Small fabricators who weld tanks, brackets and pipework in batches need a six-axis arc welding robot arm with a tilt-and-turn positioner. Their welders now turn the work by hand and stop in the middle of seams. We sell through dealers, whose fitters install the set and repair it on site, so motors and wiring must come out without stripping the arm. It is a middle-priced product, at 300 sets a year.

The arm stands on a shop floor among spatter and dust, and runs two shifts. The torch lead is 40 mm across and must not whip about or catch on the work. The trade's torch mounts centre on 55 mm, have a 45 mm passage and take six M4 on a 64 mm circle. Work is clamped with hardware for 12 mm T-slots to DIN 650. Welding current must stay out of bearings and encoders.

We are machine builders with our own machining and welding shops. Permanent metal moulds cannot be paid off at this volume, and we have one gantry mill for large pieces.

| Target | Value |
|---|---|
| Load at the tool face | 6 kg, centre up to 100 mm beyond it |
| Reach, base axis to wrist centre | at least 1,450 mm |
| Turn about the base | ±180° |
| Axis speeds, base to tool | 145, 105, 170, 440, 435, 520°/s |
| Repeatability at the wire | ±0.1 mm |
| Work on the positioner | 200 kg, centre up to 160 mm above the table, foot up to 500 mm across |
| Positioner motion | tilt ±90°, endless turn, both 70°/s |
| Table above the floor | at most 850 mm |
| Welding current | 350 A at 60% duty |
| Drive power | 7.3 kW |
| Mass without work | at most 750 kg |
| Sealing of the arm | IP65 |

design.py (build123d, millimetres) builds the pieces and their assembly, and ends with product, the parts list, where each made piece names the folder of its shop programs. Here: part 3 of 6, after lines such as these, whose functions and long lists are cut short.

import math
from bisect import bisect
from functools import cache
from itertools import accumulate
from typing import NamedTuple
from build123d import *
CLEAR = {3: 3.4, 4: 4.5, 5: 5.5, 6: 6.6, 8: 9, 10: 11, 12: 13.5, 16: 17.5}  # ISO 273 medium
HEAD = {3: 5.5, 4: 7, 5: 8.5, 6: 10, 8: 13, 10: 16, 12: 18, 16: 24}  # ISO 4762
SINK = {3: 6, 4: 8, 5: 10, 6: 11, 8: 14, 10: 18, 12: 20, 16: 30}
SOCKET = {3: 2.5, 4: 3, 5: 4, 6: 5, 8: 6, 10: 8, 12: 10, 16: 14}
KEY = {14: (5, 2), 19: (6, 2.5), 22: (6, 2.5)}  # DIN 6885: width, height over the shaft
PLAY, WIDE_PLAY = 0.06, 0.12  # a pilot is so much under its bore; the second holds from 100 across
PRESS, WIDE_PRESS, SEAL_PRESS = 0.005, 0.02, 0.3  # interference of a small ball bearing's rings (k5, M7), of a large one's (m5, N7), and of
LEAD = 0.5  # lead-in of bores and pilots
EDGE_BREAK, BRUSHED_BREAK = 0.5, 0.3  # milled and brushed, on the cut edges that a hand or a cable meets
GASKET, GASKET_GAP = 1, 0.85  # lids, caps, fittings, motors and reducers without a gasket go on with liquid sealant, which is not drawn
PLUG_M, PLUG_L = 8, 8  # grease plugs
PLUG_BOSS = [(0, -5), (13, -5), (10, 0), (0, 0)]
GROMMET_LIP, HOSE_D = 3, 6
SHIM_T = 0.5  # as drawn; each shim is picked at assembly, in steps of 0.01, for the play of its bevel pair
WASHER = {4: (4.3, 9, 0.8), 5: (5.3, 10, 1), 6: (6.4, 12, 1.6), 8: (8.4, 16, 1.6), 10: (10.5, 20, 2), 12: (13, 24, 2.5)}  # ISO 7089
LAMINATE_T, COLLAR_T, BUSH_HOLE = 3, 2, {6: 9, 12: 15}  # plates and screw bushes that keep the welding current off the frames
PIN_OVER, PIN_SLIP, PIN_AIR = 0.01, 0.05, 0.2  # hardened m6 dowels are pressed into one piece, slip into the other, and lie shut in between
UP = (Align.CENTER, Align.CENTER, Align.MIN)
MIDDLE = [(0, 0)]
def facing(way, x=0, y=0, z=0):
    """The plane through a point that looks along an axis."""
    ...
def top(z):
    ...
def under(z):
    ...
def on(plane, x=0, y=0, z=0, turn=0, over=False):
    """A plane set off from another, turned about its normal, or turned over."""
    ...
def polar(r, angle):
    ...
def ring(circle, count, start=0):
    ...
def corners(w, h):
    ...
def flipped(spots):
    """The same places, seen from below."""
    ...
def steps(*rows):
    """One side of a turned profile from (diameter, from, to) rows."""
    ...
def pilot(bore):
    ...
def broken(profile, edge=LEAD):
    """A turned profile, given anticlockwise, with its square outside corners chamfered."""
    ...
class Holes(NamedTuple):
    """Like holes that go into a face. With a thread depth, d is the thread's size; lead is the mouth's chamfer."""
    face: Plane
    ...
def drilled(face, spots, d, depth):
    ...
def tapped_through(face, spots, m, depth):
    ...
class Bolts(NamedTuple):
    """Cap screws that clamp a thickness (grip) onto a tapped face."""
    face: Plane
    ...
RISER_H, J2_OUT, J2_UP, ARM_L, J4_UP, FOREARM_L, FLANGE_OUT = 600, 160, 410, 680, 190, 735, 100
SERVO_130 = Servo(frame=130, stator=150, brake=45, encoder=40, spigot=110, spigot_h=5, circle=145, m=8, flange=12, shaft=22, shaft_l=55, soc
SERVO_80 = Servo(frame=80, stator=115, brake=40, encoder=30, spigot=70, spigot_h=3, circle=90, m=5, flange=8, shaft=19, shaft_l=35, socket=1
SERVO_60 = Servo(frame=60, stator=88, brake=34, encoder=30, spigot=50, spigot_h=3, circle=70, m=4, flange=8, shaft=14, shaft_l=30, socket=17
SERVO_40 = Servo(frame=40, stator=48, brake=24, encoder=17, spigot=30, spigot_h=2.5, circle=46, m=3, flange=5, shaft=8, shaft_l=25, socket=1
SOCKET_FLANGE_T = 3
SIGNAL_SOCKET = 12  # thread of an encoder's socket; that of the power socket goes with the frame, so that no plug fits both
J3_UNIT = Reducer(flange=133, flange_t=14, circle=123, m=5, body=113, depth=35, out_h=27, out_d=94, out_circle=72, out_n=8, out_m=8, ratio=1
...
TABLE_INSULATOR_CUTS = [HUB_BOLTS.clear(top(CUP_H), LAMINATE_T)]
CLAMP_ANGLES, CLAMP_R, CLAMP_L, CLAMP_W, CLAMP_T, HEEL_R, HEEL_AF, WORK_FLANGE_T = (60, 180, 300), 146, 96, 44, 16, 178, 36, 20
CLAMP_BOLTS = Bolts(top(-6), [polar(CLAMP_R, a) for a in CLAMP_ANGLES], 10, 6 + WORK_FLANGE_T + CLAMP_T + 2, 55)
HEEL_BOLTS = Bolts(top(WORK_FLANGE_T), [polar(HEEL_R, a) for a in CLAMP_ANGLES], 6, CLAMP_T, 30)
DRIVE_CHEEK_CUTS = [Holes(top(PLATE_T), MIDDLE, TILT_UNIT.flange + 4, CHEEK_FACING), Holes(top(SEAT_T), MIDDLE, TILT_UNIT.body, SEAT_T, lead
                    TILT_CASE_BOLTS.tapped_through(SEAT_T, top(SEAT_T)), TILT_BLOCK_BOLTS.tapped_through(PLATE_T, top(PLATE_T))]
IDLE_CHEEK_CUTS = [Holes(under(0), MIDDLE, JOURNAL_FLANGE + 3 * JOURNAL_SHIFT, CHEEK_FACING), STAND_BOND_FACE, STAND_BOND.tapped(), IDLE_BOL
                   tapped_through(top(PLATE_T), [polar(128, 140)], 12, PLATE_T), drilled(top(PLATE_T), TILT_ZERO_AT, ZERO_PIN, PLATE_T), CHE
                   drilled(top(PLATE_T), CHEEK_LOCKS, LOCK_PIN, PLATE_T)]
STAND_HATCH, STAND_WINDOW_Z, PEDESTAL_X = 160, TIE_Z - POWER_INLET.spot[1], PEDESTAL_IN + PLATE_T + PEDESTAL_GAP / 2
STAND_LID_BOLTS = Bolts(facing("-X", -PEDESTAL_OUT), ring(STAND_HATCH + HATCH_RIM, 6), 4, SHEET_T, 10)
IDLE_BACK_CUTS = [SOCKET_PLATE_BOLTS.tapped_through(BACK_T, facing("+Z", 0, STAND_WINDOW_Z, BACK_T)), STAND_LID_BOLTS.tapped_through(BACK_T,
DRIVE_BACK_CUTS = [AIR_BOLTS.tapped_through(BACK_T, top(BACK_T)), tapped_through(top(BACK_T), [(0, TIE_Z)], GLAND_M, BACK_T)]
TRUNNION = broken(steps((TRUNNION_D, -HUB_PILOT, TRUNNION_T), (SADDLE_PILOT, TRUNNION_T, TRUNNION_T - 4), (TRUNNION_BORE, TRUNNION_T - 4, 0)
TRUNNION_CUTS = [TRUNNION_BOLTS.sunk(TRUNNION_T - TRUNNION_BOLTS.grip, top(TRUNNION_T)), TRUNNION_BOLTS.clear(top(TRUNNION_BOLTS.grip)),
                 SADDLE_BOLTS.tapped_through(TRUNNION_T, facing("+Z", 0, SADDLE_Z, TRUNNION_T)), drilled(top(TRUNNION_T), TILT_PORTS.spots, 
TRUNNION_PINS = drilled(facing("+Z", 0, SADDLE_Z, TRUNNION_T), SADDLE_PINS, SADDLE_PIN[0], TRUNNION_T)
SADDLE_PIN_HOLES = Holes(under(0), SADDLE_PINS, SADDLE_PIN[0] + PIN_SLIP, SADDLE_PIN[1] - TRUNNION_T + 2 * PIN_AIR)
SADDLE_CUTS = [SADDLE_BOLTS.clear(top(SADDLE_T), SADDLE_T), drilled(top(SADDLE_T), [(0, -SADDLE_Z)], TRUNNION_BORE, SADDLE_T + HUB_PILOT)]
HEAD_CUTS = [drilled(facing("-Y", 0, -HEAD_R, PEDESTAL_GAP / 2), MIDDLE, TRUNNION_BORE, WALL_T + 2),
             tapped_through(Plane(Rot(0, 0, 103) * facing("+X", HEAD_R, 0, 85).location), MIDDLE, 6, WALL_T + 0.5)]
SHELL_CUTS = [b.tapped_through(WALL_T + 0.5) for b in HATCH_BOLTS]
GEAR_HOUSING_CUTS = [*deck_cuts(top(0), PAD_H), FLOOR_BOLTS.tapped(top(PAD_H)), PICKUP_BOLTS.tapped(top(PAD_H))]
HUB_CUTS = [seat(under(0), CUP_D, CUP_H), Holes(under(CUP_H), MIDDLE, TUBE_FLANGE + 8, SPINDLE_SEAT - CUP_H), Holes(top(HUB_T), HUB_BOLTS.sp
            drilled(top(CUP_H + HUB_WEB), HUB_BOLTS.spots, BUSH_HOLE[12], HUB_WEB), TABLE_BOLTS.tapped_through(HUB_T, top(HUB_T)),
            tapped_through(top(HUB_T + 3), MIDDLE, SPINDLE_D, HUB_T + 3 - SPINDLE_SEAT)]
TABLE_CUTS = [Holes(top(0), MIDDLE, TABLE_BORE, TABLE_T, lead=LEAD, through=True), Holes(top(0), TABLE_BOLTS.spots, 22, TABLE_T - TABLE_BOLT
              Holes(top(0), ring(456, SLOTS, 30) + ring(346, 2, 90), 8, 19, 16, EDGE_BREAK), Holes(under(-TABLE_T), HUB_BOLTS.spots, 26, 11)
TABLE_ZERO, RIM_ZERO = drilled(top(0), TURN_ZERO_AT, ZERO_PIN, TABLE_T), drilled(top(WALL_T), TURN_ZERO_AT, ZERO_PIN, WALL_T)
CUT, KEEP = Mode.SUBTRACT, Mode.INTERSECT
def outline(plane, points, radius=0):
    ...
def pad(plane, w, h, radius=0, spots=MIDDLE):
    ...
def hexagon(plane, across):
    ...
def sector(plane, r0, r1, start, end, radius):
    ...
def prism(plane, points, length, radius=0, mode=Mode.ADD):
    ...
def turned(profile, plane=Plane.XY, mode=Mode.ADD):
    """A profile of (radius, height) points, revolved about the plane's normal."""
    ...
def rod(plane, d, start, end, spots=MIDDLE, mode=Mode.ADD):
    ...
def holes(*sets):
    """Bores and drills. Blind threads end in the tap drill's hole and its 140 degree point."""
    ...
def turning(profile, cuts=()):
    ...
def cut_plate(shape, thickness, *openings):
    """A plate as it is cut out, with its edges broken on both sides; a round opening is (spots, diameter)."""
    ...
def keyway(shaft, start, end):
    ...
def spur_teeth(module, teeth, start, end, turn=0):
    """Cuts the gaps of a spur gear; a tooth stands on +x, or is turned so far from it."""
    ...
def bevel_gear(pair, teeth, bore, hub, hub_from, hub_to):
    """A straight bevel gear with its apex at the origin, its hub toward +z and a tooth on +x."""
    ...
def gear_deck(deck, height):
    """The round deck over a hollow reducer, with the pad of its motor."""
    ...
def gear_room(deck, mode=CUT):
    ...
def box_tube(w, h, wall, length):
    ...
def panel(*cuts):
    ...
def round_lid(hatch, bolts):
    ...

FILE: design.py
# ---------------------------------------------------------------- Elbow
@cache
def elbow_skin():
    with BuildPart() as skin:
        with BuildSketch(top(J4_UP)):
            with BuildLine():
                Polyline((BELL_R, BELL_BACK - 8), (BELL_R, BELL_BACK), (0, BELL_BACK), (0, NOSE_Y), (NOSE_R, NOSE_Y), (NOSE_R, NOSE_FROM), (NOSE_R + NOSE_STEP, NOSE_FROM + 1))
                ThreePointArc((NOSE_R + NOSE_STEP, NOSE_FROM + 1), BELL_WAIST, (BELL_R, BELL_BACK - 8))
            make_face()
        revolve(axis=Axis(J4_AXIS.origin, J4_AXIS.z_dir))
        turned([(0, NECK_STEP - 2), (NECK_R0, NECK_STEP - 2), (NECK_R1, NECK_TO), (0, NECK_TO)], facing("+Z", y=NECK_Y))
        rod(COVER_BOLTS.face, 2 * BELL_R + 2, 0, COVER_H, mode=CUT)
        with BuildPart() as foot:
            extrude(pad(facing("+Z", 0, NECK_Y, NECK_FROM), NECK_FOOT_W, NECK_FOOT_W + 2, 24), NECK_STEP - NECK_FROM)
            chamfer(foot.edges().group_by(Axis.Z)[-1], 0.8)
        add(foot.part)
        extrude(pad(facing("-Y", 0, NECK_Y - NECK_FOOT_W / 2, NECK_FROM + 13), *FOOT_PAD), 3)
        turned(PLUG_BOSS, ELBOW_PLUG)
        rod(facing("+X"), 2 * J3_DRUM_R, J3_DRUM_X, -42)
        turned([(0, -42), (J3_DRUM_R, -42), (J3_DRUM_R - 14, -8), (J3_DRUM_R - 19, -3), (0, -3)], facing("+X"))
        prism(facing("+X", -ELBOW_WEB_T - 10), ELBOW_WEB, ELBOW_WEB_T, 6)
        extrude(pad(J3_PAD, J3_PAD_W, J3_PAD_W, 14), -16)
        with BuildPart() as stop:
            turned(J3_SECTOR, facing("+X"))
            for face in J3_SECTOR_ENDS:
                split(bisect_by=face, keep=Keep.BOTTOM)
        add(stop.part)
        prism(top(J4_UP - ELBOW_MARK_T / 2), ELBOW_MARK, ELBOW_MARK_T)
    return skin.part


@cache
def elbow_room():
    with BuildPart() as room:
        turned(BELL_ROOM, J4_AXIS)
        rod(GEARBOX, 2 * BELL_R, -12, 24, mode=CUT)
        rod(GEARBOX, GEARBOX_PILOT - 5, 0, 26)
    return room.part


@cache
def j3_room():
    with BuildPart() as room:
        turned([(0, J3_DRUM_X), *steps((J3_UNIT.body - 6, J3_DRUM_X, J3_WALL[0] - 6)), (J3_UNIT.body / 2 - 9, J3_WALL[0]),
                *steps((J3_WALL_HOLE, *J3_WALL), (SERVO_80.spigot - 6, J3_WALL[1], J3_PAD_X)), (0, J3_PAD_X)], facing("+X"))
    return room.part


def gearbox_well(stock=0):
    with BuildPart() as well:
        extrude(pad(facing("+Z", 0, NECK_Y, NECK_FROM), *GEARBOX_WELL), GEARBOX.origin.Z + GEARBOX_BOSS_H - NECK_FROM)
        rod(GEARBOX, GEARBOX_BOSS, -stock, GEARBOX_BOSS_H, GEARBOX_BOLTS.spots, CUT)
        rod(GEARBOX, GEARBOX_LAND, -stock, GEARBOX_BOSS_H, mode=CUT)
    return well.part


def make_elbow_housing():
    with BuildPart() as elbow:
        add(elbow_skin())
        add(elbow_room(), mode=CUT)
        add(j3_room(), mode=CUT)
        extrude(pad(on(SHELF_BOLTS.face, NECK_Y - SHELF_BOLTS.face.origin.Y, -8), NECK_FOOT_W, 40), 3, mode=CUT)
        add(gearbox_well(), mode=CUT)
        holes(*ELBOW_CUTS, *GEARBOX_CUTS, J3_PASSAGES, *ELBOW_PORTS, J3_OUTLET, ELBOW_ZERO, J4_ZERO, *J3_END_THREADS, GUIDE_BOLTS.tapped())
    return elbow.part


ELBOW_COVER = [(COVER_PILOT / 2 - 6, -4), (pilot(COVER_PILOT) / 2 - LEAD, -4), (pilot(COVER_PILOT) / 2, LEAD - 4), (pilot(COVER_PILOT) / 2, 0), (BELL_R - 1, 0), (BELL_R, 1),
               (BELL_R - 0.6, 20), (BELL_R - 3, 25.5), (BELL_R - 8, COVER_H), (34, COVER_H), (34, -4), (COVER_HUB / 2, -4), (COVER_HUB / 2 + 1, 15), (COVER_HUB / 2 + 5, COVER_H - COVER_WALL),
               (COVER_PILOT / 2 - 11, COVER_H - COVER_WALL), (COVER_PILOT / 2 - 7, 15)]


def feeder_bosses():
    for spot in FEEDER_BRACKET_BOLTS.spots:
        turned([(0, 7), (7, 7), (9, COVER_H - COVER_WALL), (0, COVER_H - COVER_WALL)], on(top(0), *spot))


def make_elbow_cover():
    with BuildPart() as cover:
        turned(ELBOW_COVER)
        feeder_bosses()
        holes(*COVER_CUTS, J4_OUTLET)
    return cover.part


def make_j4_shaft():
    return turning(J4_SHAFT, J4_SHAFT_CUTS + J4_SHAFT_PINS)

def make_j4_clamp_ring():
    return turning(J4_CLAMP, [J4_RING_BOLTS.clear(top(J4_CLAMP_T))])


def make_j4_wheel_shim():
    *screw_holes, pin_hole = wheel_holes(SHIM_T, SHIM_T)
    return turning(steps((J4_SHAFT_D, 0, SHIM_T), (GEAR_BORE + 0.6, SHIM_T, 0)), [*screw_holes, pin_hole._replace(d=CLEAR[4])])


def make_j4_seal_ring():
    return turning(SEAL_RING)


def make_loop_guide():
    with BuildPart() as guide:
        prism(top(0), GUIDE_OUTLINE, GUIDE_T, 10)
        holes(GUIDE_BOLTS.clear(under(0)), drilled(top(GUIDE_T), [GUIDE_EYE], GUIDE_HOLE, GUIDE_T))
    return guide.part


FEEDER_INSULATOR_CUTS = [drilled(top(LAMINATE_T), flipped(FEEDER_BOLTS.spots), CLEAR[6], LAMINATE_T)]


def make_feeder_insulator():
    with BuildPart() as plate:
        extrude(pad(top(0), *FEEDER_FOOT), LAMINATE_T)
        holes(*FEEDER_INSULATOR_CUTS)
    return plate.part


def angle_bracket(width, leg, shelf, t):
    """The shelf lies on z = 0 and runs along +y; the leg stands on y = 0."""
    with BuildSketch(facing("+X", -width / 2)) as side:
        Polygon((0, 0), (shelf, 0), (shelf, t), (t, t), (t, leg), (0, leg), align=None)
        fillet(side.vertices().sort_by_distance((t, t, 0))[0], t)
        fillet(side.vertices().sort_by_distance((0, 0, 0))[0], 2 * t)
    extrude(side.sketch, width)


def bracket_holes(bolts, shelf_z):
    return [(x, bolts.face.origin.Z + z - shelf_z) for x, z in bolts.spots]


FEEDER_FEET = [(x, FEEDER_Y - y - BELL_BACK - COVER_H) for x, y in FEEDER_BOLTS.spots]


def make_feeder_bracket():
    t = FEEDER_BRACKET["t"]
    with BuildPart() as bracket:
        angle_bracket(**FEEDER_BRACKET)
        holes(drilled(facing("-Y"), bracket_holes(FEEDER_BRACKET_BOLTS, FEEDER_SHELF_Z), CLEAR[6], t), drilled(top(t), FEEDER_FEET, BUSH_HOLE[6], t))
    return bracket.part


def loom_slot():
    return pad(top(0), LOOM_SLOT, SHELL_D, spots=[(0, HARNESS_BRACKET["shelf"])])


def make_harness_bracket():
    with BuildPart() as bracket:
        angle_bracket(**HARNESS_BRACKET)
        holes(drilled(facing("-Y"), bracket_holes(SHELF_BOLTS, SHELF_Z), CLEAR[5], SHELF_T), drilled(top(SHELF_T), [CONDUIT_AT], SHELL_D + 0.4, SHELF_T),
              drilled(top(SHELF_T), UNIONS_AT, UNION_D + 0.4, SHELF_T), RECEPTACLE_BOLTS.tapped_through(SHELF_T))
        extrude(loom_slot(), SHELF_T, mode=CUT)
    return bracket.part


# ---------------------------------------------------------------- Forearm
def forearm_side(x, inset=0, back=ROOT_BACK + 4, root=ROOT_R + 2.1):
    """The forearm's outline from the side, drawn in by inset."""
    h, waist, r = root - inset, BEAM_H - inset, TIP_R - inset
    crease = CREASE_Y + (root - ROOT_R - 2.1) * (CREASE_Y - WAIST_Y) / (ROOT_R + 2.1 - BEAM_H)
    ty, tz = polar(r, 90 - math.degrees(math.atan2(TIP_R - BEAM_H, FOREARM_L + WAIST_Y)))
    upper = [(back, h), (crease, h), (WAIST_Y, waist), (ty - FOREARM_L, tz)]
    with BuildSketch(facing("+X", x)) as side:
        with BuildLine():
            Polyline(*upper[::-1], *[(y, -z) for y, z in upper])
            ThreePointArc(upper[-1], (-FOREARM_L - r, 0), (upper[-1][0], -tz))
        make_face()
    return side.sketch


def root_section(y, radius, side, lean):
    """A D: round about J4, and opening toward the side at x."""
    with BuildSketch(facing("-Y", y=y)) as section_:
        with BuildLine():
            tx, tz = polar(radius, 90 - lean)
            wide = tz + (tx - side) * math.tan(math.radians(lean))
            Polyline((tx, tz), (side, wide), (side, -wide), (tx, -tz))
            ThreePointArc((tx, tz), (radius, 0), (tx, -tz))
        make_face()
    return section_.sketch


@cache
def forearm_skin():
    with BuildPart() as skin:
        extrude(root_section(ROOT_BACK, ROOT_R, SIDE_X, 1), 640, dir=(0, -1, 0))
        with BuildSketch(top(-90)) as plan:
            Polygon(*FOREARM_PLAN, align=None)
            fillet(plan.vertices().sort_by_distance(FOREARM_PLAN[3])[0], 30)
        extrude(amount=180, mode=KEEP)
        extrude(forearm_side(SIDE_X, root=ROOT_R + 4), 200, dir=(1, 0, 0), taper=1, mode=KEEP)
        rim = [e for e in skin.edges() if e.center().X > BEAM_X - 1 and max(v.Y for v in e.vertices()) < CREASE_Y - 20 and not (e.geom_type == GeomType.LINE and abs(e.center().Z) < 1)]
        fillet(rim, 6)
        turned([(0, RELIEF_X), (RELIEF_R, RELIEF_X), (RELIEF_R + 2, 0), (0, 0)], facing("+X", y=-FOREARM_L), CUT)
        extrude(root_section(SCOOP_Y, SCOOP_R, BEAM_X - 3, -1), 100, dir=(0, -1, 0), mode=CUT)
        prism(facing("+X", BEAM_X - 3), [(-340, 56), (-622, 46), (-622, -46), (-340, -56)], 20, 10, CUT)
        prism(top(-58), [(BEAM_X - 4, RIB_Y - 4), (BEAM_X - 1, RIB_Y - 2), (BEAM_X - 1, RIB_Y + 2), (BEAM_X - 4, RIB_Y + 4)], 116)
        turned([(0, MOUTH_Y), (MOUTH_D / 2 - 1, MOUTH_Y), (MOUTH_D / 2, SCOOP_Y), (0, SCOOP_Y)], facing("+Y"))
        turned([(0, COLLAR_TO), (COLLAR_R, COLLAR_TO), (COLLAR_R, COLLAR_FROM + 4), (COLLAR_R - 7, COLLAR_FROM - 3), (0, COLLAR_FROM - 3)], facing("+Y"))
        prism(top(-FOREARM_MARK_T / 2), FOREARM_MARK, FOREARM_MARK_T)
        for face, half, length in ((HOOD_FACE, HOOD_FLANGE / 2 + 1, HOOD[1] + 2), (OUTLET_FACE, 9, 44)):
            reach = face.origin.X + half - SIDE_X
            extrude(pad(face, reach, length, spots=[(half - reach / 2, 0)]), -9)
    return skin.part


def side_opening(x):
    """The opening under the side cover, with the bosses of its screws."""
    with BuildSketch(facing("+X", x)) as opening:
        add(facing("+X").to_local_coords(forearm_side(0, SIDE_RIM + 1.5, ROOM_BACK - 1)))
        with Locations(*[(-y, z) for y, z in SIDE_SCREWS]):
            Circle(6, mode=CUT)
    return opening.sketch


@cache
def forearm_room(stock=0):
    with BuildPart() as room:
        extrude(side_opening(SIDE_X), ROOM_FLOOR - SIDE_X, dir=(1, 0, 0))
        extrude(root_section(ROOM_BACK, ROOT_R - FOREARM_WALL, ROOM_FLOOR - 6, 0.1), ROOM_BACK - ROOM_FRONT, dir=(0, -1, 0))
        rod(facing("+X", y=-FOREARM_L), 2 * (RELIEF_R + 6), RELIEF_X - 7, 0, mode=CUT)
        rod(facing("+X", y=-FOREARM_L), J5_UNIT.flange + 16, J5_WALL_X, 0, mode=CUT)
        for rows, height in ((MOTOR_BOSSES, -2), (MOTOR_SEATS, stock)):
            for length, width, spots in rows:
                extrude(pad(MOTOR_PLATE_BOLTS.face.offset(height), length, width, 4, spots), MOTOR_X - height - ROOM_FLOOR - 1, mode=CUT)
        rod(TIP_PLUGS.face, 2 * PLUG_M, -TIP_PLUGS.depth - 6, 0, TIP_PLUGS.spots, CUT)
        rod(BOND_BOSS, 13, BOND_BOSS.origin.X - ROOM_FLOOR, 0, mode=CUT)
        rod(facing("+X", 0, CLIP_RIB.Y, CLIP_RIB.Z), CLIP_RIB_D, CLIP_RIB_X, 0, mode=CUT)
        rod(HOOD_FACE, HOOD_BOSS_D, -HOOD_BOSS_H, 0, HOOD_BOLTS.spots[2:], CUT)
        extrude(pad(HOOD_FACE, *HOOD_WINDOW), -16)
    return room.part


def make_forearm():
    with BuildPart() as forearm:
        add(forearm_skin())
        turned(broken([(0, COLLAR_TO), *steps(*FOREARM_HUB), (0, FOREARM_HUB[-1][2])])[2:] + [(0, COLLAR_TO - 1), (FOREARM_HUB[0][0] / 2, COLLAR_TO - 1)], facing("+Y"))
        add(forearm_room(), mode=CUT)
        holes(*FOREARM_CUTS, *FOREARM_PORTS, FIXTURE_HOLES, FOREARM_PIN)
    return forearm.part


@cache
def side_cover_skin():
    with BuildPart() as skin:
        loft([forearm_side(SIDE_X - GASKET_GAP - h, h / 12, FOREARM_PLAN[0][1] - h / 12) for h in (0, SIDE_COVER_H)], ruled=True)
        fillet(skin.edges().group_by(Axis.X)[0], 5)
    return skin.part


@cache
def side_cover_room():
    with BuildPart() as room:
        extrude(side_opening(SIDE_X), GASKET_GAP + SIDE_COVER_H - SIDE_COVER_WALL, dir=(-1, 0, 0))
    return room.part


SIDE_COVER_CUTS = [SIDE_BOLTS.sunk(SIDE_COVER_H + GASKET_GAP - SIDE_BOLTS.grip), SIDE_BOLTS.clear()]


def make_side_cover():
    with BuildPart() as cover:
        add(side_cover_skin())
        add(side_cover_room(), mode=CUT)
        holes(*SIDE_COVER_CUTS)
    return cover.part


def make_side_gasket():
    x = SIDE_X + (GASKET - GASKET_GAP) / 2
    with BuildPart() as gasket:
        extrude(forearm_side(x, 0.3, FOREARM_PLAN[0][1] - 0.3), GASKET, dir=(-1, 0, 0))
        extrude(side_opening(x), GASKET, dir=(-1, 0, 0), mode=CUT)
        holes(SIDE_BOLTS.clear(depth=SIDE_COVER_H))
    return gasket.part


def make_guide_tube():
    return turning(GUIDE_TUBE)


@cache
def make_motor_plate():
    """The rear slot is an open fork."""
    (back, ahead), (fork_x, fork_y) = PLATE_SLIDE, PLATE_SLOTS[-1]
    with BuildPart() as plate:
        prism(top(0), MOTOR_PLATE, MOTOR_PLATE_T, 2)
        with BuildSketch():
            Circle(SERVO_40.spigot / 2 + 0.15)
            with Locations(*[(x + (back + ahead) / 2, y) for x, y in PLATE_SLOTS], (fork_x + back - 2, fork_y)):
                SlotCenterToCenter(ahead - back, CLEAR[4])
        extrude(amount=MOTOR_PLATE_T, mode=CUT)
        holes(*MOTOR_PLATE_CUTS)
    return plate.part


# ---------------------------------------------------------------- Wrist
@cache
def wrist_skin():
    with BuildPart() as skin:
        extrude(root_section(-RING_FROM, RING_R, WRIST_X, -8), RING_TO - RING_FROM, dir=(0, -1, 0))
        with BuildSketch(facing("+X", WRIST_X)):
            with BuildLine():
                Polyline((0, CHEEK_R), (-RING_FROM, CHEEK_R), (-RING_FROM, -CHEEK_R), (0, -CHEEK_R))
                ThreePointArc((0, CHEEK_R), (CHEEK_R, 0), (0, -CHEEK_R))
            make_face()
        extrude(amount=CHEEK_X - WRIST_X, dir=(1, 0, 0))
        fillet([e for e in skin.edges() if abs(e.center().X - CHEEK_X) < 0.1 and e.center().Y > 1 - RING_FROM], 4)
        rod(facing("+X"), J5_UNIT.flange + 14, WRIST_X, WRIST_X + 6)
    return skin.part


def make_wrist_housing():
    with BuildPart() as wrist:
        add(wrist_skin())
        turned([(0, 0), (J5_PILOT / 2 - PLAY / 2, 0), (J5_PILOT / 2 - PLAY / 2, 7 - LEAD), (J5_PILOT / 2 - PLAY / 2 - LEAD, 7), (0, 7)], facing("-X", WRIST_X))
        extrude(pad(PINION_LID_BOLTS.face, -2 * OFFSET_X, LID_W + 1, spots=[(OFFSET_X, 0)]), LID_SUNK, mode=CUT)
        holes(*WRIST_CUTS, *WRIST_PORTS, *WRIST_OUTLETS, WRIST_PASSAGE, SPACER_THREAD, *WRIST_MARKS)
    return wrist.part


def make_wrist_cap():
    return turning(WRIST_CAP, CAP_CUTS)


def make_pinion_lid():
    with BuildPart() as lid:
        extrude(pad(top(0), -WRIST_X - 1, LID_W, 2, [(WRIST_X / 2, 0)]), LID_T)
        holes(drilled(top(LID_T), MIDDLE, J6_GEAR_ROOM + 0.3, LID_T), PINION_LID_BOLTS.clear(top(LID_T)))
    return lid.part


def make_j6_bearing_seat():
    return turning(J6_SEAT, J6_SEAT_CUTS)


def make_j6_clamp_ring():
    return turning(J6_CLAMP, [J6_RING_BOLTS.clear(top(J6_CLAMP_T), J6_CLAMP_T)])


J6_INPUT_FLATS = [(3.5, 112, 119)]  # for the pulley's set screw: height over the axis, from, to


def flats(rows):
    for height, start, end in rows:
        extrude(pad(top(start), 4, 10, spots=[(height + 2, 0)]), end - start, mode=CUT)


def make_j6_input_shaft():
    with BuildPart() as shaft:
        turned(J6_INPUT_SHAFT)
        flats(J6_INPUT_FLATS)
        holes(J6_INPUT_PIN_HOLE)
    return shaft.part


def make_j6_pinion_shaft():
    with BuildPart() as shaft:
        turned(J6_PINION_SHAFT)
        holes(J6_PINION_PIN_HOLE)
        spur_teeth(J6_MODULE, J6_PINION, J6_PINION_FROM, J6_PINION_TO)
    return shaft.part


def make_bearing_spacer():
    return turning(BEARING_SPACER)


def pocket_places(side):
    """The pockets are as long as the free springs; side is 1 in the gear and -1 in its thin half."""
    return [on(on(top(J6_TEETH_FROM), turn=angle), SPRING_R, side * (SPRING_L - SPRING_FREE) / 2) for angle in SPRING_ANGLES]


def spring_pockets(side):
    """The cutter runs on past each corner, so that the springs' ends seat flat."""
    with BuildSketch(*pocket_places(side)) as pockets:
        Rectangle(POCKET_W, SPRING_FREE)
        with GridLocations(0, SPRING_FREE - POCKET_CUTTER, 1, 2):
            SlotCenterToCenter(POCKET_W, POCKET_CUTTER)
    extrude(pockets.sketch, POCKET_W / 2, dir=(0, 0, side), clean=False, mode=CUT)


def make_j6_gear():
    with BuildPart() as gear:
        turned(J6_GEAR)
        turned(steps((SPLIT_BORE, SPLIT_FROM - CIRCLIP_SLOT, SPLIT_FROM), (CIRCLIP_GROOVE, SPLIT_FROM, SPLIT_FROM - CIRCLIP_SLOT)), mode=CUT)
        holes(*J6_GEAR_CUTS, WIND_HOLE)
        spring_pockets(1)
        spur_teeth(J6_MODULE, J6_WHEEL, J6_TEETH_FROM, J6_TEETH_TO, SPLIT_TURN)
    return gear.part


def make_j6_split_gear():
    with BuildPart() as gear:
        turned(SPLIT_GEAR)
        holes(SPLIT_WIND_HOLE)
        spring_pockets(-1)
        spur_teeth(J6_MODULE, J6_WHEEL, SPLIT_FROM, J6_TEETH_FROM, -SPLIT_TURN)
    return gear.part


def make_j6_gear_spring():
    return sleeve(SPRING_D - 2 * SPRING_WIRE, SPRING_D, SPRING_L)


def make_tool_flange():
    return turning(TOOL_FLANGE, [*FLANGE_CUTS, FLANGE_PIN, FLANGE_MARK])


def make_insulating_disc():
    return turning(INSULATING_DISC, DISC_CUTS + DISC_PINS)


# ---------------------------------------------------------------- Positioner
def keyhole(radius, margin):
    """The outline of a pedestal's side plate, standing proud of its walls by margin."""
    throat = (THROAT_Y + margin, -math.sqrt(radius ** 2 - (THROAT_Y + margin) ** 2))
    with BuildSketch() as shape:
        with BuildLine():
            Polyline(throat, (SOLE_Y + margin, SOLE_Z), (-SOLE_Y - margin, SOLE_Z), (-throat[0], throat[1]))
            ThreePointArc(throat, (0, radius), (-throat[0], throat[1]))
        make_face()
    return shape.sketch


def make_drive_cheek():
    with BuildPart() as cheek:
        add(cut_plate(keyhole(CHEEK_HEAD_R, 4), PLATE_T, TIE_OPENING))
        holes(*DRIVE_CHEEK_CUTS)
    return cheek.part


def make_idle_cheek():
    with BuildPart() as cheek:
        add(cut_plate(keyhole(HEAD_R + 1, 2), PLATE_T, (MIDDLE, JOURNAL_HOLE), TIE_OPENING))
        holes(*IDLE_CHEEK_CUTS)
    return cheek.part


def make_drive_back():
    with BuildPart() as back:
        add(cut_plate(keyhole(HEAD_R + 1, 2), BACK_T, (MIDDLE, ADAPTER_D + 4)))
        holes(*DRIVE_BACK_CUTS)
    return back.part


def make_idle_back():
    with BuildSketch() as shape:
        add(keyhole(HEAD_R + 1, 2))
        with Locations((0, STAND_WINDOW_Z)):
            RectangleRounded(WINDOW_W, WINDOW_H, 12, mode=CUT)
    with BuildPart() as back:
        add(cut_plate(shape.sketch, BACK_T, (MIDDLE, STAND_HATCH)))
        holes(*IDLE_BACK_CUTS)
    return back.part


def make_pedestal_lid():
    return round_lid(STAND_HATCH, STAND_LID_BOLTS)


def make_socket_plate():
    return panel()


@cache
def make_pedestal_head():
    return turning(steps((2 * HEAD_R, 0, PEDESTAL_GAP), (2 * (HEAD_R - WALL_T), PEDESTAL_GAP, 0)), HEAD_CUTS)


@cache
def make_pedestal_wall():
    """Flat bar, bevelled to stand on the sole and to meet the head."""
    low, high = (WALL_T * math.tan(math.radians(angle)) for angle in (WALL_LEAN, WALL_BEVEL))
    with BuildPart() as wall:
        prism(facing("+X", -PEDESTAL_GAP / 2), [(0, 0), (0, WALL_L), (-WALL_T, WALL_L - high), (-WALL_T, low)], PEDESTAL_GAP)
    return wall.part


@cache
def make_pedestal_sole():
    with BuildPart() as sole:
        add(cut_plate(pad(top(0), SOLE_W, SOLE_L, 15), PLATE_T))
        holes(SOLE_ANCHORS)
    return sole.part


def make_tie_beam():
    return box_tube(TIE_W, TIE_H, WALL_T, 2 * PEDESTAL_IN)


@cache
def make_trunnion_flange():
    return turning(TRUNNION, [*TRUNNION_CUTS, TRUNNION_PINS])


@cache
def make_saddle():
    with BuildPart() as saddle:
        Box(SADDLE_W, SADDLE_H, SADDLE_T, align=UP)
        r = pilot(SADDLE_PILOT) / 2
        turned([(0, 0), (r, 0), (r, HUB_PILOT - LEAD), (r - LEAD, HUB_PILOT), (0, HUB_PILOT)], facing("-Z", y=-SADDLE_Z))
        holes(*SADDLE_CUTS, SADDLE_PIN_HOLES)
    return saddle.part


def make_tilt_motor_adapter():
    return turning(TILT_ADAPTER, ADAPTER_CUTS)

def make_idle_housing():
    return turning(IDLE_HOUSING, IDLE_HOUSING_CUTS)


def make_idle_journal():
    return turning(IDLE_JOURNAL, [*JOURNAL_CUTS, JOURNAL_PINS])


def make_tilt_dog():
    with BuildPart() as dog:
        prism(top(0), TILT_DOG + flipped(TILT_DOG)[::-1], PLATE_T, 3)
        rod(top(0), 2 * CRADLE_R, 0, PLATE_T, mode=CUT)
    return dog.part


@cache
def make_tilt_stop_block():
    with BuildPart() as block:
        extrude(sector(top(0), TILT_BLOCK_R - 15, TILT_BLOCK_R + 15, TILT_BLOCK_ANGLES[1] - 6, 0, 3), TILT_BLOCK_T, dir=(0, 0, 1))
        split(bisect_by=TILT_BUFFER_THREAD.face, keep=Keep.BOTTOM)
        holes(*TILT_BLOCK_CUTS)
    return block.part


NOTCH_ANGLE = 2 * math.degrees(math.asin((SADDLE_W / 2 + 0.1) / (CRADLE_R - WALL_T)))
# Openings of the cradle's shell: middle and width in degrees, from, to
SHELL_OPENINGS = [(0, NOTCH_ANGLE, CRADLE_FROM, CRADLE_FROM + SADDLE_H), (180, NOTCH_ANGLE, CRADLE_FROM, CRADLE_FROM + SADDLE_H), (HATCH_TURN, HATCH_ANGLE - 14, FLOOR_Z + 5, HATCH_Z + 40)]


def band(r0, r1, middle, width, start, end, mode=Mode.ADD):
    side = outline(Plane(Rot(0, 0, middle - width / 2) * facing("-Y").location), [(r0, start), (r1, start), (r1, end), (r0, end)])
    revolve(side, Axis.Z, width, mode=mode)


def make_cradle_shell():
    with BuildPart() as shell:
        turned(broken(steps((2 * CRADLE_R, CRADLE_FROM, CRADLE_TO), (2 * (CRADLE_R - WALL_T), CRADLE_TO, CRADLE_FROM)), BRUSHED_BREAK))
        for opening in SHELL_OPENINGS:
            band(CRADLE_R - 2 * WALL_T, CRADLE_R + 1, *opening, mode=CUT)
        holes(*SHELL_CUTS)
    return shell.part


def make_cradle_hatch():
    with BuildPart() as hatch:
        band(CRADLE_R, CRADLE_R + HATCH_T, HATCH_TURN, HATCH_ANGLE, HATCH_Z - HATCH_H / 2, HATCH_Z + HATCH_H / 2)
        chamfer(hatch.faces().sort_by(SortBy.AREA)[-1].edges(), BRUSHED_BREAK)
        holes(*[b.clear(depth=2 * HATCH_T) for b in HATCH_BOLTS])
    return hatch.part


def make_cradle_floor():
    deck = Plane((0, 0, 0), TURN_DECK.x_dir, TURN_DECK.z_dir)
    with BuildPart() as floor:
        Cylinder(CRADLE_R - WALL_T - 0.1, BACK_T, align=UP)
        extrude(pad(top(0), 2 * SADDLE_T, SADDLE_W + 0.4, spots=[(SADDLE_X - 0.1, 0), (0.1 - SADDLE_X, 0)]), BACK_T, mode=CUT)
        extrude(pad(top(0), 20, TRUNNION_BORE + 12, 4, [(SADDLE_T - SADDLE_X, 0)]), BACK_T, mode=CUT)
        extrude(pad(deck, 250, 150, 20, [(65, 0)]), -BACK_T, mode=CUT)
        holes(FLOOR_BOLTS.clear(deck), drilled(deck, [(0, -170), (0, 170)], 40, BACK_T))
    return floor.part


def make_cradle_rim():
    return turning(steps((2 * (CRADLE_R - WALL_T - 0.1), 0, WALL_T), (RIM_BORE, WALL_T, 0)), [RIM_ZERO])


@cache
def gear_housing_skin():
    with BuildPart() as skin:
        gear_deck(top(0), PAD_H)
    return skin.part


def make_table_gear_housing():
    with BuildPart() as housing:
        add(gear_housing_skin())
        gear_room(top(0))
        holes(*GEAR_HOUSING_CUTS, deck_ports(top(0)))
    return housing.part


def make_table_insulator():
    return turning(TABLE_INSULATOR, TABLE_INSULATOR_CUTS)


PICKUP_INSULATOR_CUTS = [PICKUP_BOLTS.clear(top(LAMINATE_T), LAMINATE_T), drilled(top(LAMINATE_T), MIDDLE, 30, LAMINATE_T)]


def make_pickup_insulator():
    with BuildPart() as plate:
        extrude(pad(top(0), PICKUP_D + 10, 114, 13), LAMINATE_T)
        holes(*PICKUP_INSULATOR_CUTS)
    return plate.part


def make_table_hub():
    with BuildPart() as hub:
        Cylinder(HUB_D / 2, HUB_T, align=UP)
        turned([(0, HUB_T), (TABLE_BORE / 2 - PLAY / 2, HUB_T), (TABLE_BORE / 2 - PLAY / 2, HUB_T + 3 - LEAD), (TABLE_BORE / 2 - PLAY / 2 - LEAD, HUB_T + 3), (0, HUB_T + 3)])
        holes(*HUB_CUTS)
    return hub.part


def table_slots(width):
    with BuildSketch() as slots:
        with PolarLocations(SLOT_FROM + TABLE_D / 4, SLOTS):
            SlotCenterToCenter(TABLE_D / 2, width)
    return slots.sketch


def make_faceplate():
    with BuildPart() as plate:
        turned(broken([(0, -TABLE_T), *steps((TABLE_D, -TABLE_T, 0)), (0, 0)], 1))
        for width, height in ((SLOT_W, SLOT_DEPTH), (SLOT_FOOT, SLOT_FOOT_H)):
            with BuildSketch(top(-SLOT_DEPTH)):
                add(table_slots(width))
                with PolarLocations((TABLE_D + width) / 2 - EDGE_BREAK, SLOTS):
                    RegularPolygon(width, 4)  # breaks the corners at the rim
            extrude(amount=height, mode=CUT)
        extrude(under(0) * table_slots(SLOT_W + 2 * EDGE_BREAK), EDGE_BREAK, taper=45, mode=CUT)
        holes(*TABLE_CUTS, TABLE_ZERO)
    return plate.part


CLAMP_NOSE = 24
CLAMP_OUTLINE = [(-CLAMP_L / 2, -9), (CLAMP_NOSE - CLAMP_L / 2, -CLAMP_W / 2), (CLAMP_L / 2, -CLAMP_W / 2), (CLAMP_L / 2, CLAMP_W / 2), (CLAMP_NOSE - CLAMP_L / 2, CLAMP_W / 2), (-CLAMP_L / 2, 9)]
CLAMP_CUTS = [drilled(top(CLAMP_T), MIDDLE, CLEAR[10], CLAMP_T), drilled(top(CLAMP_T), [(HEEL_R - CLAMP_R, 0)], CLEAR[HEEL_BOLTS.m], CLAMP_T)]
HEEL_CUTS = [tapped_through(top(WORK_FLANGE_T), MIDDLE, HEEL_BOLTS.m, WORK_FLANGE_T)]


@cache
def make_strap_clamp():
    with BuildPart() as clamp:
        prism(top(0), CLAMP_OUTLINE, CLAMP_T, 3)
        holes(*CLAMP_CUTS)
    return clamp.part


@cache
def make_heel_block():
    with BuildPart() as heel:
        extrude(hexagon(top(0), HEEL_AF), WORK_FLANGE_T)
        holes(*HEEL_CUTS)
    return heel.part


# ---------------------------------------------------------------- Bought: fasteners, bearings, seals
@cache
def cap_screw(m, length):
    with BuildPart() as screw:
        turned([(0, -length), (0.38 * m, -length), (m / 2, 0.12 * m - length), (m / 2, 0), (HEAD[m] / 2, 0), (HEAD[m] / 2, 0.9 * m), (HEAD[m] / 2 - 0.1 * m, m), (0, m)])
        extrude(hexagon(top(m), SOCKET[m]), -0.55 * m, mode=CUT)
    return screw.part


@cache
def set_screw(m, length):
    with BuildPart() as screw:
        turned([(0, -length), (0.38 * m, -length), (m / 2, 0.12 * m - length), (m / 2, 0), (0, 0)])
        extrude(hexagon(top(0), m / 2), -0.39 * length, mode=CUT)
    return screw.part


@cache
def dowel(d, length, over=PIN_OVER):
    return turning(broken([(0, 0), *steps((d + over, 0, length)), (0, length)]))


def make_circlip():
    """DIN 471, drawn in its groove: the ring thins toward its lugs."""
    r = CIRCLIP_GROOVE / 2
    with BuildPart() as clip:
        rod(top(0), 2 * r + 8.4, 0, CIRCLIP_T, [(0, 1)])
        extrude(pad(top(0), 16.4, 9, 1, [(0, -r - 2)]), CIRCLIP_T)
        rod(top(0), 2 * r, 0, CIRCLIP_T, mode=CUT)
        extrude(pad(top(0), 6.4, 20, spots=[(0, -r)]), CIRCLIP_T, mode=CUT)
        rod(top(0), 2.5, 0, CIRCLIP_T, [(x, -r - 3.5) for x in (-5.7, 5.7)], CUT)
    return clip.part


def make_o_ring():
    with BuildPart() as seal:
        Torus((GEARBOX_PILOT + O_RING) / 2, O_RING / 2)
    return seal.part


@cache
def insulating_bush(m, length):
    """Its collar lies on z = 0."""
    return turning(steps((BUSH_HOLE[m] - 0.2, -length, 0), (WASHER[m][1] + 2, 0, COLLAR_T), (m + 0.3, COLLAR_T, -length)))


@cache
def make_threaded_bush():
    return turning(broken(steps((BUSH_FLANGE, -2, 0), (BUSH_D + 0.06, 0, BUSH_L), (SENSOR_BOLTS.m, BUSH_L, -2)), 0.3))


def make_harness_clip():
    """A P-clip; its screw stands on the origin, and the lines run along y."""
    with BuildPart() as clip:
        extrude(pad(top(0), CLIP_REACH + 8, 15, 3, [(4 - CLIP_REACH / 2, 0)]), CLIP_BOLTS.grip)
        rod(CLIP_LOOP, CLIP_BORE + 5.6, -CLIP_W / 2, CLIP_W / 2)
        rod(CLIP_LOOP, CLIP_BORE, -CLIP_W, CLIP_W, mode=CUT)
        holes(CLIP_BOLTS.clear(top(CLIP_BOLTS.grip)))
    return clip.part


def make_clip_insert():
    with BuildPart() as insert:
        rod(top(0), CLIP_BORE + 2 * SEAL_PRESS, -CLIP_W / 2, CLIP_W / 2)
        pierce(J1_LANES)
    return insert.part


def spring_pin(d, length):
    with BuildPart() as pin:
        turned([(0.3 * d, -length / 2), (0.4 * d, -length / 2), (d / 2, 0.22 * d - length / 2), (d / 2, length / 2 - 0.22 * d), (0.4 * d, length / 2), (0.3 * d, length / 2)])
        extrude(pad(top(-length / 2), d, 0.12 * d, spots=[(d / 2, 0)]), length, mode=CUT)
    return pin.part


@cache
def make_earth_nut():
    with BuildPart() as piece:
        add(nut(EARTH_M, 8, 4.7))
        turned([(EARTH_M / 2, 4.7), (3.75, 4.7), (3.2, 6.2), (EARTH_M / 2, 6.2)])
    return piece.part


LUG_MOUTH = facing("+X", 15.75, 0, 2.4)


@cache
def make_earth_lug():
    with BuildPart() as lug:
        extrude(pad(top(0), 13.5, 8.5, 4, [(2.5, 0)]), LUG_PALM)
        rod(LUG_MOUTH, 4.7, -8, 0)
        rod(LUG_MOUTH, 3.1, -6, 0, mode=CUT)
        rod(top(0), 5.3, 0, LUG_PALM, mode=CUT)
    return lug.part


def pierce(lanes, plane=Plane.XY):
    for x, y, d in lanes.values():
        rod(plane, d, -ENTRY_H, ENTRY_H, [(x, y)], CUT)


@cache
def make_arm_grommet():
    half = ARM_WALL / 2
    with BuildPart() as grommet:
        turned([(0, -half - GROMMET_LIP), (ARM_CABLE_D / 2 - 1, -half - GROMMET_LIP), (ARM_CABLE_D / 2 + 2, -half), *steps((ARM_CABLE_D, -half, half)),
                (ARM_CABLE_D / 2 + 2, half), (ARM_CABLE_D / 2 - 1, half + GROMMET_LIP), (0, half + GROMMET_LIP)])
        pierce(ARM_LANES)
    return grommet.part


def rubber_bush(d, length, lanes):
    """Pressed into a hole as far as its flange, which lies on z = 0."""
    with BuildPart() as bush:
        turned(broken([(0, -length), *steps((d + 2 * SEAL_PRESS, -length, 0), (d + 2 * GROMMET_LIP, 0, GROMMET_LIP)), (0, GROMMET_LIP)]))
        pierce(lanes)
    return bush.part


def make_base_grommet():
    return rubber_bush(ROOF_HOLE, ROOF_GROMMET_L, {"all": (0, 0, LINER_BORE)})


def make_guide_grommet():
    low, high = (GUIDE_T - EYE_L) / 2, (GUIDE_T + EYE_L) / 2
    mouth, rim = EYE_BORE / 2 + EYE_FLARE - math.sqrt(EYE_FLARE ** 2 - (EYE_L / 2) ** 2), GUIDE_HOLE + 4
    with BuildPart() as eye:
        with BuildSketch(facing("-Y")) as side:
            with BuildLine():
                Polyline((mouth, low), (GUIDE_HOLE / 2 - 0.3, low), (GUIDE_HOLE / 2 + 0.4, 0), *steps((GUIDE_HOLE, 0, GUIDE_T), (rim, GUIDE_T, high)), (mouth, high))
                ThreePointArc((mouth, high), (EYE_BORE / 2, GUIDE_T / 2), (mouth, low))
            make_face()
            rows = side.vertices().group_by(Axis.Y)
            fillet(rows[0] + rows[-1], 1.2)
        revolve(axis=Axis.Z)
    return eye.part


def make_forearm_entry():
    """A split hood over the window; the lines leave it backward through a rubber insert."""
    w, length, height = HOOD
    with BuildPart() as hood:
        extrude(pad(top(0), w, length, 4), height)
        fillet(hood.edges().group_by(Axis.Z)[-1], 2)
        extrude(pad(top(0), HOOD_FLANGE, length, 4), HOOD_BOLTS.grip)
        extrude(pad(top(0), *HOOD_WINDOW), height - 2, mode=CUT)
        pierce(J4_LANES, HOOD_MOUTH)
        holes(HOOD_BOLTS.clear(top(HOOD_BOLTS.grip)))
    return hood.part


@cache
def make_trunnion_grommet():
    return rubber_bush(TRUNNION_BORE, 14, TRUNNION_LANES)


def make_cable_entry():
    """It bridges the J1 tube and grips each line in a rubber insert."""
    foot = DECK.offset(-DECK.origin.Z)
    with BuildPart() as entry:
        extrude(pad(foot, ENTRY_D, 108, 30), ENTRY_BOLTS.grip)
        turned([(0, 0), (ENTRY_D / 2 - 1, 0), (ENTRY_D / 2 - 4, ENTRY_H), (0, ENTRY_H)])
        rod(top(0), TUBE_ROOM, 0, ENTRY_FLOOR, mode=CUT)
        pierce(J1_LANES)
        holes(ENTRY_BOLTS.clear(foot.offset(ENTRY_BOLTS.grip)))
    return entry.part


@cache
def make_cable_tie():
    """Drawn tight round four lines."""
    with BuildPart() as tie:
        extrude(pad(top(0), 14.2, 14.2, 4.2), 1.8, both=True)
        extrude(pad(top(0), 11.8, 11.8, 3), 1.8, both=True, mode=CUT)
        extrude(pad(top(0), 4.4, 6, 1, [(8.6, 0)]), 3, both=True)
    return tie.part


@cache
def sleeve(bore, outer, length):
    return turning(steps((outer, 0, length), (bore, length, 0)))


@cache
def nut(thread, across, height):
    with BuildPart() as piece:
        extrude(hexagon(top(0), across), height)
        rod(top(0), thread, 0, height, mode=CUT)
    return piece.part


@cache
def ball_ring(size, outer, raceway=0):
    """One ring of a sealed ball bearing; the balls are drawn with the outer one, and reach into a raceway of this depth."""
    bore, d, width = size
    split = bore + 0.32 * (d - bore) + 0.1 * outer
    track = [(split / 2, width / 4), (split / 2 - raceway, width / 4), (split / 2 - raceway, 0.75 * width), (split / 2, 0.75 * width)] * bool(raceway)
    if outer:
        lip, balls = d - split + 0.1 + bore, [(r, z + math.copysign(0.05, width / 2 - z)) for r, z in track[::-1]]
        return turning([*steps((d, 0, width), (lip, width, width - 0.3)), (split / 2, width - 0.3), *balls, (split / 2, 0.3), *steps((lip, 0.3, 0))])
    return turning([(split / 2, 0), *track, (split / 2, width), *steps((bore, width, 0))])


def roller_ring(b, outer):
    """One ring of a crossed roller bearing; the rollers are drawn as a ridge on the inner one."""
    r, middle, gap = b.track / 2, b.width / 2, 0.25 if outer else -0.25
    edge, ridge = (b.outer if outer else b.bore) / 2, r + b.width / 5 + max(gap, 0)
    return turning([(edge, 0), (edge, b.width), (r + gap, b.width), (r + gap, middle + b.width / 5), (ridge, middle), (r + gap, middle - b.width / 5), (r + gap, 0)])


@cache
def lip_seal(size):
    r, h, w = size[0] / 2, (size[1] + SEAL_PRESS - size[0]) / 2, size[2]
    shape = [(0.2, 0), (0.93, 0), (1, 0.1), (1, 0.9), (0.93, 1), (0.74, 1), (0.74, 0.28), (0.34, 0.28), (0.34, 0.95), (0.2, 0.95), (0, 0.72), (0.18, 0.28)]
    return turning([(r + a * h, b * w) for a, b in shape])


@cache
def stop_buffer(d, length, m, grip):
    return turning(broken(steps((d, 0, length), (HEAD[m] + 1, length, grip), (m + 0.4, grip, 0))))


@cache
def stud_buffer(d, length):
    return turning([(0, -length / 2), *steps((BUFFER_STUD, -length / 2, 0), (d, 0, length - 2)), (d / 2 - 2, length), (0, length)])


@cache
def make_t_nut():
    with BuildPart() as piece:
        extrude(pad(top(-13), 18, 18), 13 + SLOT_FOOT_H - SLOT_DEPTH - CLAMP_BOLTS.face.origin.Z)
        extrude(pad(top(-13), 18, SLOT_W - 0.3), 14)
        rod(top(0), 10, -13, 1, mode=CUT)
    return piece.part


@cache
def make_standoff():
    with BuildPart() as piece:
        extrude(hexagon(top(0), 5.5), STANDOFF_H)
        rod(top(0), 3, -SHEET_T, 0)
        rod(top(0), 3, STANDOFF_H - 6, STANDOFF_H, mode=CUT)
    return piece.part


# ---------------------------------------------------------------- Bought: servo motors, with the flange on z = 0 and the plugs toward +y
def servo_frame(s, start, length):
    extrude(pad(top(start), s.frame, s.frame, s.frame / 12), -length)
    notch = s.frame / 2 - s.circle / 2 / math.sqrt(2) + HEAD[s.m] / 2 + 0.6
    extrude(pad(top(start), 2 * notch, 2 * notch, HEAD[s.m] / 2, corners(s.frame, s.frame)), -length, mode=CUT)
    ribs = [(a * s.frame / 2, b * s.frame / 4) for a in (1, -1) for b in (-1, 1)]
    extrude(pad(top(start), s.frame / 40, s.frame / 30, spots=ribs), -length, mode=CUT)


def servo_sockets(s):
    """Where the power and the encoder plug stand: on square flanges on the largest frame; the smallest has one plug for both."""
    lift = SOCKET_FLANGE_T * (s.frame == SERVO_130.frame)
    return facing("+Y", 0, s.frame / 2 + lift, -(0.8 if s.frame > 40 else 0.4) * s.stator), facing("+Y", 0, 0.45 * s.frame + lift, -s.stator - s.brake - s.encoder / 2)


def socket_flange(s, k, width):
    if s.frame == SERVO_130.frame:
        extrude(pad(servo_sockets(s)[k], width, width, 3), -SOCKET_FLANGE_T)
        rod(servo_sockets(s)[k], 4.5, 0, 1.5, corners(width - 6, width - 6))


@cache
def servo_stator(s):
    with BuildPart() as stator:
        extrude(pad(top(0), s.frame, s.frame, s.frame / 12), -s.flange)
        servo_frame(s, -s.flange, s.stator - s.flange)
        turned([(0, 0), *steps((s.spigot - SLIDING, 0, s.spigot_h - LEAD)), (s.spigot / 2 - LEAD, s.spigot_h), (0, s.spigot_h)])
        rod(top(0), 0.5 * s.frame + 1, -1.5 * s.flange, s.flange - s.stator, mode=CUT)
        rod(top(0), s.shaft + 0.1, s.spigot_h, -s.stator, mode=CUT)
        holes(s.bolts(top(0), 0).clear(top(0)))
        socket_flange(s, 0, 35)
        rod(servo_sockets(s)[0], s.socket, -6, 0, mode=CUT)
        if s.fins:
            grooves = [(side * s.frame / 2, 13 * (k - (s.fins - 1) / 2)) for side in (1, -1) for k in range(s.fins)]
            for turn in (0, 90):
                extrude(pad(on(top(-s.flange), turn=turn), 10, 7, 2, grooves), s.flange - 0.65 * s.stator, mode=CUT)
    return stator.part


@cache
def servo_brake(s):
    with BuildPart() as brake:
        servo_frame(s, -s.stator, s.brake)
        rod(top(-s.stator), 0.6 * s.frame + 1, -0.3 * s.brake, -0.5 * s.brake, mode=CUT)
        rod(top(-s.stator), s.shaft + 1, 0, -s.brake, mode=CUT)
    return brake.part


@cache
def servo_encoder(s):
    back = top(-s.stator - s.brake)
    with BuildPart() as cap:
        with BuildSketch(back) as side:
            Rectangle(0.9 * s.frame, 0.9 * s.frame)
            chamfer(side.vertices(), 0.2 * s.frame)
        extrude(amount=1 - s.encoder)
        fillet(cap.edges().group_by(Axis.Z)[0], s.frame / 25)
        for turn in (0, 90):  # flutes
            extrude(pad(on(back, z=-s.encoder / 5, turn=turn), s.frame / 30, s.frame / 30, spots=corners(0.9 * s.frame, 0.36 * s.frame)), -s.encoder, mode=CUT)
        rod(back, s.frame / 9, -s.encoder / 5, -s.encoder, ring(0.94 * s.frame, 4, 45), CUT)
        rod(back, s.frame / 24, -s.encoder / 5, -s.encoder / 5 - s.frame / 40, ring(0.92 * s.frame, 4, 45))  # the cap's screws
        rod(back, 0.36 * s.frame, -s.encoder / 2, -s.encoder)
        rod(back, 0.35 * s.frame + 2, 0, -s.encoder / 2, mode=CUT)
        socket_flange(s, 1, 29)
        if s.frame > 40:
            rod(servo_sockets(s)[1], SIGNAL_SOCKET, -6, 0, mode=CUT)
    return cap.part


@cache
def servo_rotor(s):
    """Shaft with its key, magnets, brake disc and code disc."""
    with BuildPart() as rotor:
        rod(top(0), s.shaft, s.shaft_l, -s.stator - s.brake - 4)
        rod(top(0), 0.5 * s.frame, -1.5 * s.flange - 0.1, s.flange - s.stator + 0.1)
        rod(top(-s.stator), 0.6 * s.frame, -0.3 * s.brake - 0.3, -0.5 * s.brake + 0.3)
        rod(top(-s.stator - s.brake), 0.35 * s.frame, -3, -4)
        if s.shaft in KEY:
            width, height = KEY[s.shaft]
            extrude(pad(facing("+X", 0, 0, s.shaft_l / 2 + 3), width - 0.02, s.shaft_l - 12, width / 2 - 0.1), s.shaft / 2 + height)
            rod(top(s.shaft_l), 6, -16, 0, mode=CUT)
        else:
            flats([(s.shaft / 2 - 0.5, s.spigot_h + 2, s.shaft_l)])
    return rotor.part


def elbow_pipe(d, rise, bend, run, mode=Mode.ADD):
    """A pipe that rises along z and turns toward +y."""
    with BuildLine(facing("+X")) as path:
        FilletPolyline((0, 0), (0, rise), (run, rise), radius=bend)
    with BuildSketch() as section_:
        Circle(d / 2)
    sweep(section_.sketch, path.wire(), mode=mode)


@cache
def angled_plug(d, rise, run, thread):
    with BuildPart() as plug:
        elbow_pipe(0.8 * d, rise, 0.5 * d, run)
        turned([(0, -5), *steps((thread, -5, 0), (1.25 * d, 0, 3), (d, 3, rise - 0.6 * d)), (0, rise - 0.6 * d)])
        for start, end in ((0.3, 0.55), (0.62, 0.78), (0.85, 1)):
            rod(facing("+Y", z=rise), d, max(start * run, 0.6 * d), end * run)
    return plug.part


# ---------------------------------------------------------------- Bought: reducers, gears and belts
def reducer_case(u, sunk=0):
    """The flange seats on z = 0, the body lies below it, and the output looks up."""
    neck = [] if sunk else [(u.body, u.flange_t, u.out_h - HUB_PILOT - 1)]
    rim = neck[0][2] if neck else u.flange_t
    with BuildPart() as case:
        turned(broken(steps((pilot(u.body), -u.depth, 0), (u.flange, 0, u.flange_t), *neck, (u.out_d + 0.2, rim, 4), (u.body - 30, 4, -12), (u.body - 20, -12, -u.depth)), 0.4))
        holes(drilled(top(u.flange_t), u.spots(), CLEAR[u.m], u.flange_t))
        if sunk:
            holes(Holes(top(u.flange_t), u.spots(), SINK[u.m], sunk))
    return case.part


def output_threads(u):
    return Holes(top(u.out_h), ring(u.out_circle, u.out_n), u.out_m, 1.9 * u.out_m, 1.9 * u.out_m)


def reducer_output(u):
    """Carrier, crankshafts and lobed discs."""
    return turning(broken(steps((u.body - 20.2, 1 - u.depth, -12.1), (u.body - 30.2, -12.1, 4.1), (pilot(u.out_d), 4.1, u.out_h), (16, u.out_h, 14 - u.depth),
                                (24, 14 - u.depth, 1 - u.depth)), 0.4), [output_threads(u)])


def make_tilt_case():
    """Its rim stands past the gears for the motor's adapter, and a groove runs round its flange."""
    u = TILT_UNIT
    with BuildPart() as case:
        add(reducer_case(u._replace(depth=u.depth + TILT_RIM), u.flange_t - TILT_CASE_BOLTS.grip))
        turned(steps((u.flange + 1, 11, 17), (u.flange - 4, 17, 11)), mode=CUT)
        holes(ADAPTER_BOLTS.tapped())
    return case.part


def make_tilt_output():
    with BuildPart() as output:
        add(reducer_output(TILT_UNIT))
        holes(TILT_PORTS)
    return output.part


def input_bolts(pad_, s):
    """The screw that draws an input gear onto its motor's shaft."""
    return Bolts(on(pad_, z=-s.shaft_l, over=True), MIDDLE, 6, 8, 20)


def reducer_input(u, s, gap):
    """The input gear, keyed to a motor whose flange lies gap below the reducer's seat."""
    end, tip = s.shaft_l - gap, 13 - u.depth
    shoulder = -u.depth - 1 if end < -u.depth - 4 else -u.depth
    with BuildPart() as gear:
        turned(steps((s.shaft + 13, s.spigot_h + 3 - gap, shoulder), (23, shoulder, tip), (11, tip, end + 8), (6.6, end + 8, end), (s.shaft, end, s.spigot_h + 3 - gap)))
        keyway(s.shaft, -gap, end)
    return gear.part


CARRIER_THREADS = Holes(under(-CARRIER_H), CARRIER_BOLTS.spots, 12, 22, 22)


@cache
def make_hollow_case():
    bolts = deck_bolts(top(0))[0]
    return turning(broken(steps((HOLLOW_D, -HOLLOW_H, 0), (pilot(HOLLOW_PILOT), 0, 4), (CARRIER_D + 0.2, 4, -24), (CARRIER_D - 10, -24, -40), (CARRIER_D + 0.2, -40, -HOLLOW_H))),
                   [bolts.sunk(HOLLOW_H - bolts.grip), bolts.clear()])


@cache
def make_hollow_carrier():
    return turning(broken(steps((pilot(CARRIER_D), -CARRIER_H, -40.1), (CARRIER_D - 10.2, -40.1, -23.9), (pilot(CARRIER_D), -23.9, 2), (CARRIER_BORE, 2, -20),
                                (CARRIER_BORE + 10, -20, -30), (TUBE_D + 2, -30, -CARRIER_H))), [CARRIER_THREADS])


@cache
def make_centre_gear():
    with BuildPart() as gear:
        turned(steps((CARRIER_BORE + 9.9, -29.9, -20.1), (CARRIER_BORE - 0.1, -20.1, CENTRE_FROM), (CENTRE_MODULE * (CENTRE_TEETH + 2), CENTRE_FROM, CENTRE_TO), (TUBE_D + 3, CENTRE_TO, -29.9)))
        spur_teeth(CENTRE_MODULE, CENTRE_TEETH, CENTRE_FROM, CENTRE_TO)
    return gear.part


GEARBOX_THREADS = Holes(under(-GEARBOX_L), J4_MOTOR_BOLTS.spots, 4, 10, 10)


def make_gearbox_case():
    with BuildPart() as case:
        turned([(0, -62), *steps((59, -62, 0), (pilot(GEARBOX_PILOT), 0, 5)), (GEARBOX_PILOT / 2 - 1, 6), (0, 6)])
        extrude(pad(top(0), *GEARBOX_FLANGE), -GEARBOX_BOLTS.grip)
        extrude(pad(top(-GEARBOX_L), 60, 60, 5), 18)
        turned([(0, -GEARBOX_L), *steps((SERVO_60.spigot, -GEARBOX_L, 4 - GEARBOX_L), (22, 4 - GEARBOX_L, 6 - GEARBOX_L), (30.1, 6 - GEARBOX_L, -44), (44.1, -44, -14), (GEARBOX_COLLAR + 0.1, -14, 6)), (0, 6)], mode=CUT)
        holes(GEARBOX_BOLTS.clear(top(0)), GEARBOX_THREADS)
    return case.part


def make_gearbox_input():
    with BuildPart() as sun:
        turned([*steps((30, 6.1 - GEARBOX_L, -44.1)), (0, -44.1), (0, 31 - GEARBOX_L), *steps((SERVO_60.shaft, 31 - GEARBOX_L, 6.1 - GEARBOX_L))])
        keyway(SERVO_60.shaft, -GEARBOX_L, 31 - GEARBOX_L)
    return sun.part


def make_gearbox_output():
    width, height = KEY[GEARBOX_SHAFT]
    with BuildPart() as carrier:
        turned([(0, -43.9), *steps((44, -43.9, -14.1), (GEARBOX_COLLAR, -14.1, COLLAR_H), (GEARBOX_SHAFT, COLLAR_H, 42)), (0, 42)])
        extrude(pad(facing("+X", 0, 0, 26), width - 0.02, 20, width / 2 - 0.1), GEARBOX_SHAFT / 2 + height)
    return carrier.part


J4_PINION_THREAD = tapped_through(facing("+Y", 0, 15, 80), MIDDLE, 5, 9)


def make_j4_bevel_pinion():
    with BuildPart() as gear:
        bevel_gear(J4_BEVEL, J4_BEVEL.pinion, GEARBOX_SHAFT, 30, 0, J4_PINION_BACK)
        keyway(GEARBOX_SHAFT, 50, 90)
        holes(J4_PINION_THREAD)
    return gear.part


def make_j4_pinion_shim():
    with BuildPart() as shim:
        add(sleeve(GEARBOX_SHAFT + 0.1, GEARBOX_COLLAR + 4, SHIM_T))
        keyway(GEARBOX_SHAFT, 0, SHIM_T)
    return shim.part

def make_j4_bevel_wheel():
    face = J4_SEAT_Y + GEAR_SEAT - NECK_Y
    with BuildPart() as gear:
        bevel_gear(J4_BEVEL, J4_BEVEL.wheel, GEAR_BORE, 130, face, face + GEAR_WEB)
        holes(*wheel_holes(face + GEAR_WEB, GEAR_WEB)[:2], Holes(on(top(face), over=True), J4_PIN_AT, SMALL_PIN[0] + PIN_AIR, PIN_DEPTH - SHIM_T))
    return gear.part


def make_j6_bevel_pinion():
    with BuildPart() as gear:
        bevel_gear(J6_BEVEL, J6_BEVEL.pinion, 6, 11, 0, 25)
        rod(facing("+X", z=PINION_PIN[2]), PINION_PIN[0], -6, 6, mode=CUT)
    return gear.part


def make_j6_bevel_wheel():
    with BuildPart() as gear:
        bevel_gear(J6_BEVEL, J6_BEVEL.wheel, 8, 17, 0, 21)
        turned(steps((12.6, 21, OFFSET_BEARINGS[0]), (10.2, OFFSET_BEARINGS[0], 21)))
        rod(facing("+X", z=WHEEL_PIN[2]), WHEEL_PIN[0], -9, 9, mode=CUT)
    return gear.part


J5_PULLEY_BOLTS = Bolts(under(-J5_INPUT_L), ring(25.5, 4, 45), 3, 3.6, 8)
J5_INPUT_THREADS = Holes(J5_PULLEY_BOLTS.face, J5_PULLEY_BOLTS.spots, 3, 5, 5)


def make_j5_case():
    u = J5_UNIT
    return turning(broken(steps((pilot(u.body), -u.depth, 0), (u.flange, 0, u.flange_t), (u.body, u.flange_t, u.out_h - 1), (u.out_d + 0.2, u.out_h - 1, 6), (u.out_d + 4.2, 6, 0),
                                (J5_INPUT_D + 8.1, 0, -8), (J5_INPUT_D + 0.1, -8, -u.depth)), 0.4), [J5_CASE_BOLTS.clear(top(u.flange_t))])
